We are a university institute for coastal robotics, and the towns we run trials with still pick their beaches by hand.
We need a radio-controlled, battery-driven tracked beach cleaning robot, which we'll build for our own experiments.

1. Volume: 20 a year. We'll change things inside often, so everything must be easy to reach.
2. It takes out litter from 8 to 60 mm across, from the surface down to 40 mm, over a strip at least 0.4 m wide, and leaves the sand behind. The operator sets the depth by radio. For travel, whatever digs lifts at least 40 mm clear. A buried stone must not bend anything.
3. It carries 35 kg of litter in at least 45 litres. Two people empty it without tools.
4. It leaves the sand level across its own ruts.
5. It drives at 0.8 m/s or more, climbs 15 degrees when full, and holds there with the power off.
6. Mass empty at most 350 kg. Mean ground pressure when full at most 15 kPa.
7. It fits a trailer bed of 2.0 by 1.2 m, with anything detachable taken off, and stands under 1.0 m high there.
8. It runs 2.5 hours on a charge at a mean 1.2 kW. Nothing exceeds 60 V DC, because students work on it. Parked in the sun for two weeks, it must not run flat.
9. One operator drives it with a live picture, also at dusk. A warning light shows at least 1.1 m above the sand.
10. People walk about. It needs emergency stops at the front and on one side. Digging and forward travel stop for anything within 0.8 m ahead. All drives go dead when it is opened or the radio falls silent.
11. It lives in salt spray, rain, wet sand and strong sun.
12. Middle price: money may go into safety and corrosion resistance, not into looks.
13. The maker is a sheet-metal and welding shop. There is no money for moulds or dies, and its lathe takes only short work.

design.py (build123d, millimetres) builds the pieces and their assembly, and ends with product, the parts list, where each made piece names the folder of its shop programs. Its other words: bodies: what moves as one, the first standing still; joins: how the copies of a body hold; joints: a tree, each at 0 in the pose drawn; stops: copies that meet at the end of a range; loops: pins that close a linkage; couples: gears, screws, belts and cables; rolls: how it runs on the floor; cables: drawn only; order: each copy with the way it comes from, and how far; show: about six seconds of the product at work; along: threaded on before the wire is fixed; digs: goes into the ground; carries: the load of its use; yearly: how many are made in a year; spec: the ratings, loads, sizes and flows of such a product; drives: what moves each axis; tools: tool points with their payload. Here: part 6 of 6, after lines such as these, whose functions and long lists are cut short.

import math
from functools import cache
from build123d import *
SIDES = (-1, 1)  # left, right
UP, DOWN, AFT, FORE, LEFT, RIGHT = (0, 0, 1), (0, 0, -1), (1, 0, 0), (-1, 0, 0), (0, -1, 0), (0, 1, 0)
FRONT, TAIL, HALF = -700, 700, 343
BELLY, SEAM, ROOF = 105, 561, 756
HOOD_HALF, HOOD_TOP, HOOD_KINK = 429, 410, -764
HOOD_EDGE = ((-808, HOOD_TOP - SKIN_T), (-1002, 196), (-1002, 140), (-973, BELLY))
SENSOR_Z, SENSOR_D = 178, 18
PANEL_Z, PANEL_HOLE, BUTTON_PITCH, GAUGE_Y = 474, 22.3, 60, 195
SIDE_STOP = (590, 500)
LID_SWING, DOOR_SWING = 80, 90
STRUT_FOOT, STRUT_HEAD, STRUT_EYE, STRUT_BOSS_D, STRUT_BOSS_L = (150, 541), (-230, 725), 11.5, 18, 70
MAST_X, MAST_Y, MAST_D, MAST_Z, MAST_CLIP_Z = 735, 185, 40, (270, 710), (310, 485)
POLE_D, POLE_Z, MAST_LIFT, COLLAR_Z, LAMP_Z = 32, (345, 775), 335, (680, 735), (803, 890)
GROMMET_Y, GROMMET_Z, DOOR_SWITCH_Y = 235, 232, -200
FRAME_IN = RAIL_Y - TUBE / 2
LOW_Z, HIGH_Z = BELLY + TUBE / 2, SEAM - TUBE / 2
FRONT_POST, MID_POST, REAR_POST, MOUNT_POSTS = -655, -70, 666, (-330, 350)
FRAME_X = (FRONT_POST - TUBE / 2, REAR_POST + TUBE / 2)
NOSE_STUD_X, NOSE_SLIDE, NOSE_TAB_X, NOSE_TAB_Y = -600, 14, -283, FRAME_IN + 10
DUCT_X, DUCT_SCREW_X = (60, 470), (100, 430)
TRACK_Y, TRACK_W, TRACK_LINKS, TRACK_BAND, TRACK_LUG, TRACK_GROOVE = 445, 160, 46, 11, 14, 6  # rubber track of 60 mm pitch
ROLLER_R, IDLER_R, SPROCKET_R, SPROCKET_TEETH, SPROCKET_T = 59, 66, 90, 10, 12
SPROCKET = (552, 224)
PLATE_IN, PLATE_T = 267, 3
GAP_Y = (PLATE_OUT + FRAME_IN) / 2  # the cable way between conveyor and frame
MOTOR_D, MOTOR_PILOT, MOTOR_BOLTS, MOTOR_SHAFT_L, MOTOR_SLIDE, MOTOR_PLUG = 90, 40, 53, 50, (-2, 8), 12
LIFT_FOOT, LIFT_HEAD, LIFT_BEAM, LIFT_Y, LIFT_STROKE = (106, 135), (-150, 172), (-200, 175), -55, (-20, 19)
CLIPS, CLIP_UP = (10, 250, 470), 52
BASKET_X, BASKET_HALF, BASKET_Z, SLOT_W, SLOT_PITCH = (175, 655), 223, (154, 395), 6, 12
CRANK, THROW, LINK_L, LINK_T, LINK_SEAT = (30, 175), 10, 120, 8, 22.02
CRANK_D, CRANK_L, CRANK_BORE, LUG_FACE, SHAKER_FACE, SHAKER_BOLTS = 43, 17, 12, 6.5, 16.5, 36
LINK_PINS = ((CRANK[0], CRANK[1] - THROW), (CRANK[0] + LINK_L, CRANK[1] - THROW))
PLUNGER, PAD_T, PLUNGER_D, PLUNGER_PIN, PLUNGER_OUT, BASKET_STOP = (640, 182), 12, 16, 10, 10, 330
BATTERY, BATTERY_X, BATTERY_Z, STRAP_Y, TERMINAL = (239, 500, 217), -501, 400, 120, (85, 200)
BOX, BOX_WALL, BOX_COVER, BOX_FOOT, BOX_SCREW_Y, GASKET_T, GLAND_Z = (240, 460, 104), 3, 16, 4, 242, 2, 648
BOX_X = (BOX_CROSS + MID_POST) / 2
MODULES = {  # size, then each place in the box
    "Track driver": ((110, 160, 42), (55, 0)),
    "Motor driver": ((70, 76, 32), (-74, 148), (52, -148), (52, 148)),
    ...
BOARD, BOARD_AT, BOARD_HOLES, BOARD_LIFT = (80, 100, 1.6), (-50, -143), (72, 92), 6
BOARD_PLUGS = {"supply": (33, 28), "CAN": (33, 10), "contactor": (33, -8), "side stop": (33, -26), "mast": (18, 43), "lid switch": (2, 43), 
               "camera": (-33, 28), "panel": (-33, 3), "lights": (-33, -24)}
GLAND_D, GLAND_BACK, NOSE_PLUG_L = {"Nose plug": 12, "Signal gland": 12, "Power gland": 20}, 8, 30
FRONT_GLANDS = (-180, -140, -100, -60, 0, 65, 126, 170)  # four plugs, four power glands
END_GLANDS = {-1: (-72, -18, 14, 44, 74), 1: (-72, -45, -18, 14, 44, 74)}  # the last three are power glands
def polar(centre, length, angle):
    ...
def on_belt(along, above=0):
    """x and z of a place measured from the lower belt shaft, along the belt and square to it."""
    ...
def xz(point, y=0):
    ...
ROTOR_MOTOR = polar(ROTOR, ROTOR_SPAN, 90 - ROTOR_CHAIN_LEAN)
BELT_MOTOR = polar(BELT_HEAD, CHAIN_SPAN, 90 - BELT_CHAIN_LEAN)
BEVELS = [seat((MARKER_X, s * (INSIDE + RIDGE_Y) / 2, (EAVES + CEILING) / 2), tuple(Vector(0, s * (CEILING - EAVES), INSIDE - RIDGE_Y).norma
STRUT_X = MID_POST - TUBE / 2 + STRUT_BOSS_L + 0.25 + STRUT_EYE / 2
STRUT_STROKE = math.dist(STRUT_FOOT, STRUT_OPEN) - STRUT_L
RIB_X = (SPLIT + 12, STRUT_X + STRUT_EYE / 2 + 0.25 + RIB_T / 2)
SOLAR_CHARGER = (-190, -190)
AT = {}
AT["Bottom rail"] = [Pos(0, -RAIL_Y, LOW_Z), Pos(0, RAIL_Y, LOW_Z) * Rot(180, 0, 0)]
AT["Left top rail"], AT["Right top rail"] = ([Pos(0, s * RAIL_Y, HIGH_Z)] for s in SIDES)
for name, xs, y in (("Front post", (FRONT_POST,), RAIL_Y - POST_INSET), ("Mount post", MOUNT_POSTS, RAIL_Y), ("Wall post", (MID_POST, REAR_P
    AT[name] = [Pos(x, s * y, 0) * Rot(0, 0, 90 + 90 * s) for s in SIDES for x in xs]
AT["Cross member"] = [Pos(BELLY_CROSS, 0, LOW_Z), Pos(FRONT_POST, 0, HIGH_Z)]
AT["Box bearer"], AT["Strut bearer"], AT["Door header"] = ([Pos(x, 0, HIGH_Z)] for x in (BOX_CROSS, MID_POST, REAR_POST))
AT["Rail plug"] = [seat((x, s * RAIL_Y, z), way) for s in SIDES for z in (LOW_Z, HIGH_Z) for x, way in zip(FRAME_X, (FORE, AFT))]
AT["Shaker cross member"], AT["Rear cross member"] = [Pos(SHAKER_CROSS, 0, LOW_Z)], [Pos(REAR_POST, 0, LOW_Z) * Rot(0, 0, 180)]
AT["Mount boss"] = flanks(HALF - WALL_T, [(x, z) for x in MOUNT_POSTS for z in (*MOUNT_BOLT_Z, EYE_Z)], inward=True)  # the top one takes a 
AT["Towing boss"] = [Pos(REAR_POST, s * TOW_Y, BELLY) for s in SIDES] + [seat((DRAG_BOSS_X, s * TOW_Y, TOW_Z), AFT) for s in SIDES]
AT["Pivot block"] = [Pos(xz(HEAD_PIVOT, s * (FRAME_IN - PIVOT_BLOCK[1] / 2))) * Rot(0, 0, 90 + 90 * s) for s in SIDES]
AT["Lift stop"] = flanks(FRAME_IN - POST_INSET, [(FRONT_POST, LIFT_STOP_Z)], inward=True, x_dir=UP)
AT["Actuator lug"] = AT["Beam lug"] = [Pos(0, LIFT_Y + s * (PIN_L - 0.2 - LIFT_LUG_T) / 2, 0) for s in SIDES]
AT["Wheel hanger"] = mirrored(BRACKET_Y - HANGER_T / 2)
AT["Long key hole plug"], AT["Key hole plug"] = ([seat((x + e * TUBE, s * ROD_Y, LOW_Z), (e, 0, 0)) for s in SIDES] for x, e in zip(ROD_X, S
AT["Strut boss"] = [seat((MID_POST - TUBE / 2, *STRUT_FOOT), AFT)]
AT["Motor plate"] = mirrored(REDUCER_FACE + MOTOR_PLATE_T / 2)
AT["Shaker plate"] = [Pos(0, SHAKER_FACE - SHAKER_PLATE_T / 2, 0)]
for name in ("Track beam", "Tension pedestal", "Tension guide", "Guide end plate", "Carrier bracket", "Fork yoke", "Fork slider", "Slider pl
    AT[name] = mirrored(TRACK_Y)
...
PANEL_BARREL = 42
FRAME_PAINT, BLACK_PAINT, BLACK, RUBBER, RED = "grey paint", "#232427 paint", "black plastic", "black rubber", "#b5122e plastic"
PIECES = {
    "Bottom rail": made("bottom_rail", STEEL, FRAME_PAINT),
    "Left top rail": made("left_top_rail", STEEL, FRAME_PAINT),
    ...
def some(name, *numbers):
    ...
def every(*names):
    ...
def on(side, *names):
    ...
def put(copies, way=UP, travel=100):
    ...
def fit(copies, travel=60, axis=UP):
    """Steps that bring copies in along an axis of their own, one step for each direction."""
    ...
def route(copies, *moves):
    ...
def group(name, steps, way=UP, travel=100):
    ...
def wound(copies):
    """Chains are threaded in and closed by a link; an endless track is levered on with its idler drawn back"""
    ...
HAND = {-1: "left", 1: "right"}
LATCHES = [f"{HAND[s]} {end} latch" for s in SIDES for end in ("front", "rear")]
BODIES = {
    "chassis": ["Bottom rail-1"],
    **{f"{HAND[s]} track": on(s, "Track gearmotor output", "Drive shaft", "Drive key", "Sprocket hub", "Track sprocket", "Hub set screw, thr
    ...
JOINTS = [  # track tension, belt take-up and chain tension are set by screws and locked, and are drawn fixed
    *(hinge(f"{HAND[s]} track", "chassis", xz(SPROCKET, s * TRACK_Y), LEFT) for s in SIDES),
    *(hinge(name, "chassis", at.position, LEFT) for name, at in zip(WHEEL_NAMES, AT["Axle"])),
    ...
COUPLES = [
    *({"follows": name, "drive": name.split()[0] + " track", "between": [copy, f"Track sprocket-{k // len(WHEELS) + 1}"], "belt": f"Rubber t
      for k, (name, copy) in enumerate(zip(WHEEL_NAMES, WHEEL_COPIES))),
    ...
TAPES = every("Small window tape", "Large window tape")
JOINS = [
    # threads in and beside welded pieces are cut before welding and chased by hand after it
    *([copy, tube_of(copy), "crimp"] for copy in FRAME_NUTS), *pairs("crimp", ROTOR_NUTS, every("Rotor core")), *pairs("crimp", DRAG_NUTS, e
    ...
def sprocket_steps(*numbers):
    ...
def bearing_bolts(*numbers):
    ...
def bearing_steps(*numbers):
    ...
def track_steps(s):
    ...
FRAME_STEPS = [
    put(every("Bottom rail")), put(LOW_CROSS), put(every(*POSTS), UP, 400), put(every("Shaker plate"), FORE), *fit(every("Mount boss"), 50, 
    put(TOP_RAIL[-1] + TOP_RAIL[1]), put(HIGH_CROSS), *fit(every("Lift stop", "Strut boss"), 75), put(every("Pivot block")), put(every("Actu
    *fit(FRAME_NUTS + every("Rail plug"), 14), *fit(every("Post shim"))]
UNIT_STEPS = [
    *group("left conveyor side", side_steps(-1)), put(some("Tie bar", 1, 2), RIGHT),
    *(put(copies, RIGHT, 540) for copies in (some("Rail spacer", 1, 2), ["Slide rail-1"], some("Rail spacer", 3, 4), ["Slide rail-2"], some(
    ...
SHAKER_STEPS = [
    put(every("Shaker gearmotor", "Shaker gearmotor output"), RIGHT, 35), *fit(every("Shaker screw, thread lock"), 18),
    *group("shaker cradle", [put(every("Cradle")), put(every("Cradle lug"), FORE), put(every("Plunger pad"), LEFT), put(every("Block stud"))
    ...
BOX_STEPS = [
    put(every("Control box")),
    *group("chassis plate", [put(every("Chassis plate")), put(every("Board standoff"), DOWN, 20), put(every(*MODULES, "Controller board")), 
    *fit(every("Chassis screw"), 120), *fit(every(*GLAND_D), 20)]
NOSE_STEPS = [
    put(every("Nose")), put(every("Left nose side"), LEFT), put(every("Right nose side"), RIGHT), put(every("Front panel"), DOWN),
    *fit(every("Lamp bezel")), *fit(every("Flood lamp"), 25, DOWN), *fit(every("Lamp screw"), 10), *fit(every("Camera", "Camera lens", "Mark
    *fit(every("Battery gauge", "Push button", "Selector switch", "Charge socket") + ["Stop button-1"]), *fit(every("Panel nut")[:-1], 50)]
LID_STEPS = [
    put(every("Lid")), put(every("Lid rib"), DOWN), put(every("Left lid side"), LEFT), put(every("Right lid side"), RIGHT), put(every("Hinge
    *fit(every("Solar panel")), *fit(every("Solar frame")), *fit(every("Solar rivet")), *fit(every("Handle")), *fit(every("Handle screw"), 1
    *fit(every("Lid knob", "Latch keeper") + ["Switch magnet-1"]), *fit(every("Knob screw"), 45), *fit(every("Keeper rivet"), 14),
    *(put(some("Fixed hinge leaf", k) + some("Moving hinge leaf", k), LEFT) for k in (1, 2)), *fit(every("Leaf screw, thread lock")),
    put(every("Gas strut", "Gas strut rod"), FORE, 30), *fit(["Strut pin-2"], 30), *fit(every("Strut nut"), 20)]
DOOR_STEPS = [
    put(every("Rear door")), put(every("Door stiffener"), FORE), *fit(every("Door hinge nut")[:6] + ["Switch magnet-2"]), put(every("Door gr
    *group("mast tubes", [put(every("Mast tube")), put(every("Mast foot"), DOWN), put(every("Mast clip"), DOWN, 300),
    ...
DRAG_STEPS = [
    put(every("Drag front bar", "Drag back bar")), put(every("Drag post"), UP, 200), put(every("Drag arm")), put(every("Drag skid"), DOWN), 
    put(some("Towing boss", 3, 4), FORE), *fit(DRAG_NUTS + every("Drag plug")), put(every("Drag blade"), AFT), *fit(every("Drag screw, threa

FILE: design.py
ORDER = [
    *group("frame", FRAME_STEPS), *(put(on(s, "Track gearmotor", "Track gearmotor output"), (0, -s, 0), 150) for s in SIDES), *fit(every("Gearmotor screw, thread lock")),
    *SHAKER_STEPS, {"group": "cleaning unit", "steps": UNIT_STEPS},
    route(["@cleaning unit"], (-640, 0, 0), (0, 0, -150), (-310, 0, 0)),  # the belt motor's ribs pass under the lift stop
    put(every("Pivot shim"), AFT), *fit(every("Pivot pin, thread lock")),
    put(every("Lift actuator", "Lift actuator rod"), DOWN), *fit(every("Lift pin")), *fit(every("Lift pin nut"), 18),
    *fit(some("Bearing bolt", *bearing_bolts(3, 4)), 32),
    {"group": "upper shaft", "steps": [put(every("Upper belt shaft")), *sprocket_steps(1, 2)]}, route(["@upper shaft"], (102, 0, 0), (0, -700, 0)),
    *bearing_steps(3, 4),
    route(every("Rotor gearmotor", "Rotor gearmotor output"), (0, -55, 0), (0, 0, 150)),
    route(every("Belt gearmotor", "Belt gearmotor output"), (0, 100, 0), (0, 0, 10), (700, 0, 0)), *fit(every("Motor washer"), 20), *fit(every("Motor screw, thread lock"), 20),
    *sprocket_steps(3, 4), *sprocket_steps(5, 6)[:-1], route(["Sprocket set screw, thread lock-6"], (-45, 0, 0), (0, -100, 0)), wound(every("Sieve belt", "Rotor chain", "Drive chain")),
    *fit(every("Chain guard")), *fit(some("Guard screw", 3, 4)),
    *(step for s in SIDES for step in group(f"{HAND[s]} gauge wheel", [put(on(s, "Wheel stub")), put(on(s, "Head wheel"), (0, -s, 0)), put(on(s, "Wheel bracket"), (0, -s, 0)), *fit(on(s, "Stub screw, thread lock"))], (0, s, 0))),
    *fit(every("Bracket screw, thread lock"), 22),
    put(every("Left chute"), RIGHT, 30), put(every("Right chute"), LEFT, 30), *fit(every("Chute screw"), 14),
    *group("battery tray", [put(every("Battery tray")), *fit(every("Strap nut"), 10)], UP, 200), *fit(every("Tray screw"), 14), put(every("Battery"), UP, 200), put(every("Battery strap"), UP, 250), *fit(every("Strap screw"), 6),
    *group("control box", BOX_STEPS), *fit(every("Box screw"), 120), put(every("Box gasket")), 
    *group("box cover", [put(every("Control box cover")), *fit(every("Isolator handle")), *fit(every("Isolator nut"))]), *fit(every("Cover screw")),
    put(every("Cable duct", "Lid switch", "Lid seal")), *fit(every("Door switch"), 30), *fit(every("Duct screw", "Switch screw")),
    *fit(some("Towing eye", 1, 2)), {"group": "litter basket", "steps": [put(every("Basket")), put(every("Basket rib"), UP, 250), *fit(every("Hand pocket"), 60, DOWN), *fit(every("Hand grip"), 20)]},
    {**put(["@litter basket"], AFT, 560), "aside": {"Index plunger pin-1": [0, -PLUNGER_OUT, 0]}},
    *group("hood", [put(every("Hood")), put(every("Left cheek"), LEFT), put(every("Right cheek"), RIGHT), *fit(every("Obstacle sensor"), 10, DOWN), *fit(every("Sensor nut"))], FORE, 340),
    *group("right wall", [put(every("Right wall")), *fit(every("Door hinge nut")[6:]), *fit(TAPES), *fit(every("Small window", "Large window")), *fit(every("Radio receiver"))], RIGHT), *fit(on(1, "Wall screw")),
    *group("door", DOOR_STEPS, AFT), *fit(every("Door hinge screw, thread lock")[6:]),
    *track_steps(-1), *track_steps(1),
    route(every("Left wall"), (0, -18, 0), (0, 0, 250), (0, -300, 0)), *fit(on(-1, "Wall screw")), *fit(every("Post screw")), *fit(every("Lifting eye"), 20), *fit(["Stop button-2"]), *fit(every("Panel nut")[-1:], 50),
    *fit(every("Nose stud")), {"group": "nose", "steps": NOSE_STEPS}, route(["@nose"], (-NOSE_SLIDE, 0, 0), (0, 0, 7), (-440, 0, 0)), *fit(every("Nose screw")),
    *group("lid", LID_STEPS, UP, 300), *fit(every("Lid hinge screw")), route(["Strut pin-1"], (30, 0, 0), (0, GAP_Y + 4 - STRUT_FOOT[0], 0), (0, 0, -600)),
    *(step for k in range(1, 5) for step in fit(some("Latch base", k) + some("Latch loop", k))), *fit(every("Latch screw")),
    *group("drag", DRAG_STEPS, AFT), wound(every("Tow chain")),
]

# Electrics
#   51.2 V rail, 1.2 kW at work (the board keeps the sum under 95 A): battery, main fuse 100 A, isolator, precharged contactor, drivers;
#   16 mm2 single cores, 10 mm2 to the fuse block. The isolator's handle stands on the box's cover, under the lid, and cuts off every load.
#   Both sources lie on the battery's side of it, behind the charge fuses: charge socket 35 A (fuse 40 A, two 6 mm2 single cores) and
#   solar charger 1 A (3 A). So does the gauge, on its own lead (1 A).
#   The precharge relay's contact lies between the contactor's input and its resistor; its coil is fed from the stop loop, like the contactor's.
#   12 V rail, 3.5 A: fuse 5 A behind the isolator, converter, controller board with a 5 A fuse. The board feeds lamps, camera, obstacle
#   sensor and contactor coil, and makes 5 V and 3.3 V.
#   Track motors, 2 x 24 A (45 A peak), with brakes and encoders: track driver, one hybrid cable each, 3 x 4 mm2 + 8 x 0.14 mm2.
#   Rotor motor 12 A (fuse 20 A), belt motor 9 A (15 A) and shaker motor 5 A (7.5 A), with Hall encoders and peaks of twice that for a
#   second: each has a driver, fed by two 2.5 mm2 single cores, and a hybrid cable, 3 x 1.5 mm2 + 5 x 0.14 mm2.
#   Lift actuator 4 A (5 A), with its own driver and position sensor: one cable with supply and CAN.
#   One CAN line runs from the board through the shaker's, belt's, tracks' and rotor's drivers to the actuator. A driver that stalls
#   reverses for a turn and stops. The radio receiver sends SBUS; the camera has its own Wi-Fi.
#   Stop loop, 12 V: both stop buttons, the charge socket's contact, the door switch and the lid switch lie in series with the
#   contactor's coil. Any of them drops the drivers' supply, and the spring brakes close. The board opens the loop too when the radio's
#   hold-to-run key is let go or silent for 0.3 s, and stops rotor and forward travel when the obstacle sensor sees something within 1 m.
#   Cables of 6 and more inside the box, and the drivers' feeds, are single cores; the others hold both poles. What goes to the
#   nose unplugs at the box, and each motor has its plug. No lead fits another's place: the board's ten headers differ in series or
#   ways, and the four M12 nose plugs in their key (IEC 61076-2: lights T, panel A with 8 pins, camera B, gauge L).
def cable(d, *corners, finish=RUBBER):
    """Straight runs joined by bends of just over three diameters' radius. A body's name among the corners carries those after it."""
    points, bodies, body = [], [], "chassis"
    for corner in corners:
        if isinstance(corner, str):
            body = corner
        else:
            points.append(Vector(corner))
            bodies.append(body)
    ways = [(b - a).normalized() for a, b in zip(points, points[1:])]
    through = [(bodies[0], points[0], ways[0])]
    for body, point, before, after in zip(bodies[1:], points[1:], ways, ways[1:]):
        setback = 3.2 * d * math.tan(math.radians(before.get_angle(after) / 2))
        through += [(body, point - before * setback, before), (body, point + after * max(setback, 1), after)]
    through.append((bodies[-1], points[-1], ways[-1]))
    return {"d": d, "finish": finish, "through": [[body, list(point), list(way)] for body, point, way in through]}


def lead(at, z, reach):
    """The last two corners of a cable that plugs into a unit's back, z down its own axis."""
    return [tuple((at * Pos(0, 0, -z - extra)).position) for extra in (reach, 0)]


def drop(point, z=GLAND_Z):
    """The last two corners of a cable that comes down onto a terminal."""
    return [(point[0], point[1], z), point]


def terminal(name, end, x=0, copy=0):
    _, long, high = MODULES[name][0]
    return tuple((AT[name][copy] * Pos(x, end * (long / 2 - 8), high)).position)


def plug(name):
    return tuple((AT["Controller board"][0] * Pos(*BOARD_PLUGS[name], BOARD[2] + 7)).position)


def jumper(d, first, second, z, finish=RUBBER):
    return cable(d, first, (*first[:2], z), *drop(second, z), finish=finish)


def to_plug(k):
    """The last two corners of a cable from the nose, which ends in its plug on the box."""
    return [(x, FRONT_GLANDS[k], GLAND_Z) for x in (RISER_X, BOX_X - BOX[0] / 2 - NOSE_PLUG_L)]


def from_socket(k, reach=22):
    """The first two corners of that socket's lead inside the box."""
    return [(BOX_X - BOX[0] / 2 + x, FRONT_GLANDS[k], GLAND_Z) for x in (GLAND_BACK, reach)]


def end_gland(side, k, y):
    return [(BOX_X + END_GLANDS[side][k], side * far, GLAND_Z) for far in (y, BOX[1] / 2 - 25)]


def duct_run(side, k, y, out=0):
    """Forward along a duct, and up into its gland; out gives a thick cable room to turn in."""
    return [(DUCT_X[0] - 15, side * y, DUCT_Z), (DUCT_X[0] - 80, side * (y + out), GLAND_Z), end_gland(side, k, y + out)[0]]


def trough_run(start, side, x):
    """From the back of a panel fitting, aft between the battery and its tray's wing."""
    y, z = start
    return [(BARREL_X, y, z), (BARREL_X + 22, y, z), (BARREL_X + 22, side * TROUGH_Y, z), (x, side * TROUGH_Y, z)]


RISER_X, DUCT_Z, LOOM_Z, TROUGH_Y = -345, SEAM + 9, GLAND_Z + 20, 264
LIVE, SIGNAL = "red rubber", "grey rubber"
POST_X, POST_TOP = BATTERY_X + TERMINAL[0], BATTERY_Z + BATTERY[2] + 6
BARREL_X, TRACK_PLUG_Z = FRONT + PANEL_BARREL, SPROCKET[1] + 258
ROTOR_PLUG = xz(ROTOR_MOTOR, PLATE_IN - MOTOR_LENGTH["Rotor gearmotor"] - MOTOR_PLUG)

BELT_PLUG = xz(BELT_MOTOR, MOTOR_LENGTH["Belt gearmotor"] + MOTOR_PLUG - PLATE_IN)
ACTUATOR_PLUG, SENSOR_PLUG = (tuple((AT[name][0] * Pos(point)).position) for name, point in (("Lift actuator", LIFT_PLUG), ("Obstacle sensor", (40, 0, -SENSOR_BACK / 2))))
ROTOR_WAY, LIFT_CABLE_WAY, SHAKER_WAY, BELT_CABLE_WAY = (end_gland(s, k, GAP_Y) for s in SIDES for k in (-3, -2))
LIGHTS = [lead(at, z, 25) for at, z in zip((BEVELS[0], *AT["Flood lamp"], BEVELS[1]), (8, 20, 20, 8))]
PANEL_Y = sorted(at.position.Y for at in PANEL_ROW)
FEED_ENDS = (-1, 1, -1)  # of the shaker's, rotor's and belt's drivers
CAN_LINE = [plug("CAN"), *(terminal(*port) for port in (("Motor driver", -1, -20, 0), ("Motor driver", -1, -20, 2), ("Track driver", -1, -20), ("Motor driver", 1, -20, 1)))]
SOLAR_Y, STOP_Y = -302, -297
CHARGER = lead(AT["Solar panel"][0] * Pos(*SOLAR_CHARGER), 22, 45)

MAST_CABLE = cable(4, "mast", (MAST_X, MAST_Y, LAMP_Z[0] - 18), "door", (MAST_X, MAST_Y, GROMMET_Z), (MAST_X, GROMMET_Y, GROMMET_Z), (FRAME_X[1] - 6, GROMMET_Y, GROMMET_Z),
                   (FRAME_X[1] - 6, 262, GROMMET_Z + 40),
                   "chassis", (REAR_POST - 36, 270, GROMMET_Z + 130), (REAR_POST - 36, 270, DUCT_Z), (REAR_POST - 36, FRAME_IN, DUCT_Z), *duct_run(1, 2, FRAME_IN, 8),
                   end_gland(1, 2, 0)[1], (BOX_X, 160, LOOM_Z), *drop(plug("mast"), LOOM_Z))
COIL_R, COIL_PITCH, COIL_TURNS = 10, 36, 11  # a coiled length inside the pole lets the mast draw out
MAST_CABLE["through"][1:1] = [["mast" if k < 2 * COIL_TURNS else "door", [*polar((MAST_X, MAST_Y), COIL_R, 90 * k), POLE_Z[1] - 35 - COIL_PITCH * k / 4],
                               list(Vector(*polar((0, 0), 2 * math.pi * COIL_R, 90 * k + 90), -COIL_PITCH).normalized())] for k in range(4 * COIL_TURNS + 1)] + [
    ["door", [MAST_X, MAST_Y, MAST_Z[0] + 35], list(DOWN)]]

CABLES = [
    # battery to drivers
    cable(8, (POST_X, TERMINAL[1] - 10, POST_TOP), (POST_X, FRONT_GLANDS[5], GLAND_Z), *drop((terminal("Main fuse", 1)[0], FRONT_GLANDS[5], terminal("Main fuse", 1)[2])), finish=LIVE),
    cable(8, (POST_X, 10 - TERMINAL[1], POST_TOP), (POST_X, 0, GLAND_Z), (terminal("Track driver", 1, -40)[0], 0, GLAND_Z), *drop(terminal("Track driver", 1, -40))),
    jumper(8, terminal("Main fuse", -1, -6), terminal("Isolator", 1, -10), GLAND_Z - 6, LIVE),
    jumper(8, terminal("Isolator", -1), terminal("Contactor", -1), GLAND_Z - 6, LIVE),
    jumper(8, terminal("Contactor", 1), terminal("Track driver", -1, -40), GLAND_Z - 6, LIVE),
    jumper(7, terminal("Track driver", -1, -50), terminal("Fuse block", 1, -9), GLAND_Z + 3, LIVE),
    jumper(7, terminal("Track driver", 1, -28), terminal("Fuse block", -1, -9), GLAND_Z - 10),
    *(jumper(3.6, terminal("Fuse block", pole, 4 * k - 2), terminal("Motor driver", end, 20 + 5 * pole, k), GLAND_Z - 22 + 4 * pole, finish)
      for k, end in enumerate(FEED_ENDS) for pole, finish in ((1, LIVE), (-1, RUBBER))),
    *(jumper(3, a, b, GLAND_Z - 18, SIGNAL) for a, b in zip(CAN_LINE, CAN_LINE[1:])),
    # 12 V
    jumper(4, terminal("Isolator", -1, 12), terminal("Fuse block", -1, 10), GLAND_Z + 10, LIVE),
    jumper(4, terminal("Fuse block", 1, 10), terminal("Converter", 1, -16), GLAND_Z - 25, LIVE),
    jumper(4, terminal("Converter", -1, 14), plug("supply"), LOOM_Z - 10, LIVE),
    jumper(3, terminal("Contactor", -1, -16), plug("contactor"), GLAND_Z - 20, SIGNAL),
    # precharge: the relay's coil, then its contact
    jumper(3, terminal("Precharge relay", -1), plug("contactor"), GLAND_Z - 24, SIGNAL),
    jumper(4, terminal("Precharge relay", 1), terminal("Contactor", -1, 16), GLAND_Z - 16, LIVE),
    # charging
    jumper(6, terminal("Main fuse", -1, 6), terminal("Charge fuse", -1, 4), GLAND_Z - 14, LIVE),
    jumper(6, terminal("Track driver", 1, -49), terminal("Charge fuse", 1, 4), GLAND_Z - 12),
    *(cable(6, *trough_run((PANEL_Y[0], PANEL_Z + 4 * end), -1, x), (x, -TROUGH_Y, HIGH_Z), (x, FRONT_GLANDS[k], HIGH_Z), (x, FRONT_GLANDS[k], GLAND_Z), *drop(terminal("Charge fuse", end, -4)), finish=finish)
      for k, end, x, finish in ((6, -1, RISER_X - 12, LIVE), (7, 1, RISER_X - 20, RUBBER))),
    cable(4, *trough_run((PANEL_Y[-1], PANEL_Z), 1, RISER_X), (RISER_X, FRONT_GLANDS[3], HIGH_Z), *to_plug(3)),
    cable(4, *from_socket(3, 60), (BOX_X - 60, 0, LOOM_Z), *drop(terminal("Charge fuse", 1), LOOM_Z)),
    cable(4, "lid", *CHARGER[::-1], (CHARGER[0][0], SOLAR_Y, CHARGER[0][2]), (CHARGER[0][0] - 40, SOLAR_Y, SEAM + 45), (RIB_X[1] - 20, SOLAR_Y, SEAM + 45), "chassis", (MID_POST - 60, SOLAR_Y, SEAM + 18),
          (BOX_X - 25, SOLAR_Y, SEAM + 45), *end_gland(-1, 0, -SOLAR_Y), (BOX_X + END_GLANDS[-1][0], -170, LOOM_Z + 6), *drop(terminal("Charge fuse", -1), LOOM_Z + 6)),
    # motors
    *(cable(13, (SPROCKET[0], s * GAP_Y, TRACK_PLUG_Z), (SPROCKET[0], s * GAP_Y, DUCT_Z), *duct_run(s, -1, GAP_Y, 11), end_gland(s, -1, 0)[1]) for s in SIDES),
    *(cable(9, end_gland(s, -1, 0)[1], *drop(terminal("Track driver", s, END_GLANDS[s][-1] - MODULES["Track driver"][1][0]))) for s in SIDES),  # the same, without its sheath
    cable(7, "head", ROTOR_PLUG, *(xz(p, -GAP_Y) for p in (ROTOR_MOTOR, on_belt(CLIPS[0] - 55, CLIP_UP), on_belt(CLIPS[-1] + 110, CLIP_UP))),
          "chassis", (ROTOR_WAY[0][0] - 45, -GAP_Y, 470), (ROTOR_WAY[0][0], -GAP_Y, SEAM), ROTOR_WAY[0], (ROTOR_WAY[0][0], -216, GLAND_Z), *drop(terminal("Motor driver", -1, -28, 1))),
    cable(7, "head", BELT_PLUG, xz(BELT_MOTOR, GAP_Y), "chassis", (0, GAP_Y, BELT_MOTOR[1] - 35), (BELT_CABLE_WAY[0][0], GAP_Y, BELT_MOTOR[1]), BELT_CABLE_WAY[0],
          *drop(terminal("Motor driver", 1, END_GLANDS[1][-2] - MODULES["Motor driver"][3][0], 2))),
    cable(7, xz(CRANK, SHAKER_FACE + SHAKER_MOTOR_L), xz(CRANK, GAP_Y), (SHAKER_WAY[0][0] + 20, GAP_Y, CRANK[1]), (SHAKER_WAY[0][0], GAP_Y, 280), *SHAKER_WAY, *drop(terminal("Motor driver", 1, 20))),
    cable(7, "lift actuator", ACTUATOR_PLUG, "chassis", (ACTUATOR_PLUG[0], -GAP_Y, ACTUATOR_PLUG[2]), (LIFT_CABLE_WAY[0][0], -GAP_Y, ACTUATOR_PLUG[2]), *LIFT_CABLE_WAY),
    cable(5, LIFT_CABLE_WAY[1], (LIFT_CABLE_WAY[1][0], -150, GLAND_Z), (LIFT_CABLE_WAY[1][0], -90, LOOM_Z), *drop(terminal("Fuse block", 1, -5), LOOM_Z)),
    cable(3, LIFT_CABLE_WAY[1], *drop(terminal("Motor driver", 1, -8, 1)), finish=SIGNAL),
    # controls
    cable(6, *trough_run((PANEL_Y[1], PANEL_Z + 7), -1, RISER_X)[:2], (BARREL_X + 22, -TROUGH_Y - 8, PANEL_Z + 22), (RISER_X, -TROUGH_Y - 8, PANEL_Z + 22), (RISER_X, FRONT_GLANDS[1], SEAM), *to_plug(1), finish=SIGNAL),
    cable(4, from_socket(1)[0], *drop(plug("panel")), finish=SIGNAL),
    *(cable(3, *((BARREL_X + x, y, PANEL_Z) for x, y in ((0, a + 6), (12, a + 6), (12, b - 6), (0, b - 6))), finish=SIGNAL) for a, b in zip(PANEL_Y, PANEL_Y[1:-1])),
    cable(3, SENSOR_PLUG, (SENSOR_PLUG[0], 30 - HOOD_HALF, SENSOR_Z), (HOOD_EDGE[0][0] + 10, 30 - HOOD_HALF, HOOD_TOP - 15), (FRONT - 15, -GAP_Y, HOOD_TOP - 15), (BARREL_X + 12, -GAP_Y, HOOD_TOP - 15),
          (BARREL_X + 12, PANEL_Y[1], HOOD_TOP + 25), (BARREL_X + 12, PANEL_Y[1], PANEL_Z - 6), (BARREL_X, PANEL_Y[1], PANEL_Z - 6), finish=SIGNAL),
    cable(4, *(xz(SIDE_STOP, y) for y in (PANEL_BARREL - HALF, -265)), *((SIDE_STOP[0], y, DUCT_Z) for y in (-265, STOP_Y)), (BOX_X + END_GLANDS[-1][1], STOP_Y, DUCT_Z), *end_gland(-1, 1, -STOP_Y), *drop(plug("side stop")), finish=SIGNAL),
    cable(3, *((x, y, SIDE_STOP[1] + 5) for x, y in ((REAR_POST - 1, DOOR_SWITCH_Y), (SIDE_STOP[0] + 6, DOOR_SWITCH_Y), (SIDE_STOP[0] + 6, PANEL_BARREL - HALF))), finish=SIGNAL),
    cable(3, *lead(AT["Lid switch"][0], -22, 0)[:1], *end_gland(1, 1, FRAME_IN + 10), (BOX_X + END_GLANDS[1][1], 160, LOOM_Z), *drop(plug("lid switch"), LOOM_Z), finish=SIGNAL),
    cable(3, *lead(AT["Radio receiver"][0], -16, -36)[::-1], *end_gland(1, 0, GAP_Y + 0.5), (BOX_X + END_GLANDS[1][0], 160, LOOM_Z), *drop(plug("receiver"), LOOM_Z), finish=SIGNAL),
    # camera and lamps
    cable(4, *lead(AT["Camera"][0], 8, 25)[::-1], (POST_X, FRONT_GLANDS[2], LOOM_Z + 20), *to_plug(2)),
    cable(4, *LIGHTS[0][::-1], (RISER_X, FRONT_GLANDS[0], LOOM_Z + 30), *to_plug(0)),
    *(cable(3, *from_socket(k), *drop(plug(name))) for k, name in ((0, "lights"), (2, "camera"))),
    *(cable(3, *a[::-1], *b) for a, b in zip(LIGHTS, LIGHTS[1:])),
    MAST_CABLE,
]

STRIDE = 1500
TRACK_TURN = math.degrees(STRIDE / (SPROCKET_R + TRACK_BAND / 2))

product = {
    "name": "Tracked beach cleaning robot",
    "yearly": 20,
    "pieces": PIECES,
    "bodies": BODIES,
    "joins": JOINS,
    "joints": JOINTS,
    "couples": COUPLES,
    "loops": [{"between": ["link", "cradle"], "at": xz(LINK_PINS[1]), "axis": RIGHT}, {"between": ["strut rod", "lid"], "at": (STRUT_X, *STRUT_HEAD), "axis": AFT},
              {"between": ["head lift", "head"], "at": xz(LIFT_HEAD, LIFT_Y), "axis": RIGHT}],
    "stops": [{"joint": "mast", "at": 0, "between": ["Lamp seat-1", "Mast collar-1"]}, {"joint": "mast", "at": MAST_LIFT, "between": ["Pole stop ring-1", "Mast collar-1"]},
              *({"joint": "head lift", "at": end, "between": ["Lift actuator rod-1", "Lift actuator-1"]} for end in LIFT_STROKE),
              {"joint": "strut rod", "at": STRUT_STROKE, "between": ["Gas strut rod-1", "Gas strut-1"]}],
    "drives": [
        *({"joint": f"{HAND[s]} track", "by": on(s, "Track gearmotor", "Track gearmotor output"), "rated": 80, "peak": 150, "speed": 570, "brake": True} for s in SIDES),
        {"joint": "head lift", "by": every("Lift actuator", "Lift actuator rod"), "rated": 6000, "peak": 6000, "speed": 8, "brake": True},
        {"joint": "rotor drive", "by": every("Rotor gearmotor", "Rotor gearmotor output"), "rated": 21, "peak": 42, "speed": 1200},
        {"joint": "belt drive", "by": every("Belt gearmotor", "Belt gearmotor output"), "rated": 28, "peak": 56, "speed": 600},
        {"joint": "shaker", "by": every("Shaker gearmotor", "Shaker gearmotor output"), "rated": 5, "peak": 10, "speed": 1800}],
    "tools": [{"on": "Basket-1", "at": (sum(BASKET_X) / 2, 0, BASKET_Z[0]), "payload_kg": 35}],
    "carries": [{"on": ["Basket-1"], "newtons": 350}],
    "rolls": {"along": FORE, "wheels": [[f"{HAND[s]} head wheel", *on(s, "Head wheel")] for s in SIDES]},
    "digs": every("Blade", "Blade screw, thread lock", "Ramp", "Ramp ear", "Ear screw, thread lock", "Conveyor side", "Finger strip", "Sieve belt", "Drag blade"),
    "cables": CABLES,
    "order": ORDER,
    "show": [
        {"move": {"mast": MAST_LIFT, "head lift": -15}, "seconds": 1},
        {"light": True, "seconds": 0.3},
        {"move": {"roll": STRIDE, "left track": TRACK_TURN, "right track": TRACK_TURN, "rotor drive": 2160, "belt drive": 1440, "shaker": 4320}, "seconds": 3, "steady": True},
        {"move": {"head lift": LIFT_STROKE[1], "door lock": 90, "plunger": PLUNGER_OUT, **{name: 100 for name in LATCHES}}, "seconds": 1},
        {"move": {"door": DOOR_SWING, "lid": LID_SWING}, "seconds": 1.2},
        {"move": {"basket": BASKET_STOP}, "seconds": 0.8}],
    "spec": {"grams": 286000, "size": [2385, 1050, 890], "volts": 51.2, "watts": 1200, "run_hours": 2.5, "use": "outdoor, wet"},
}
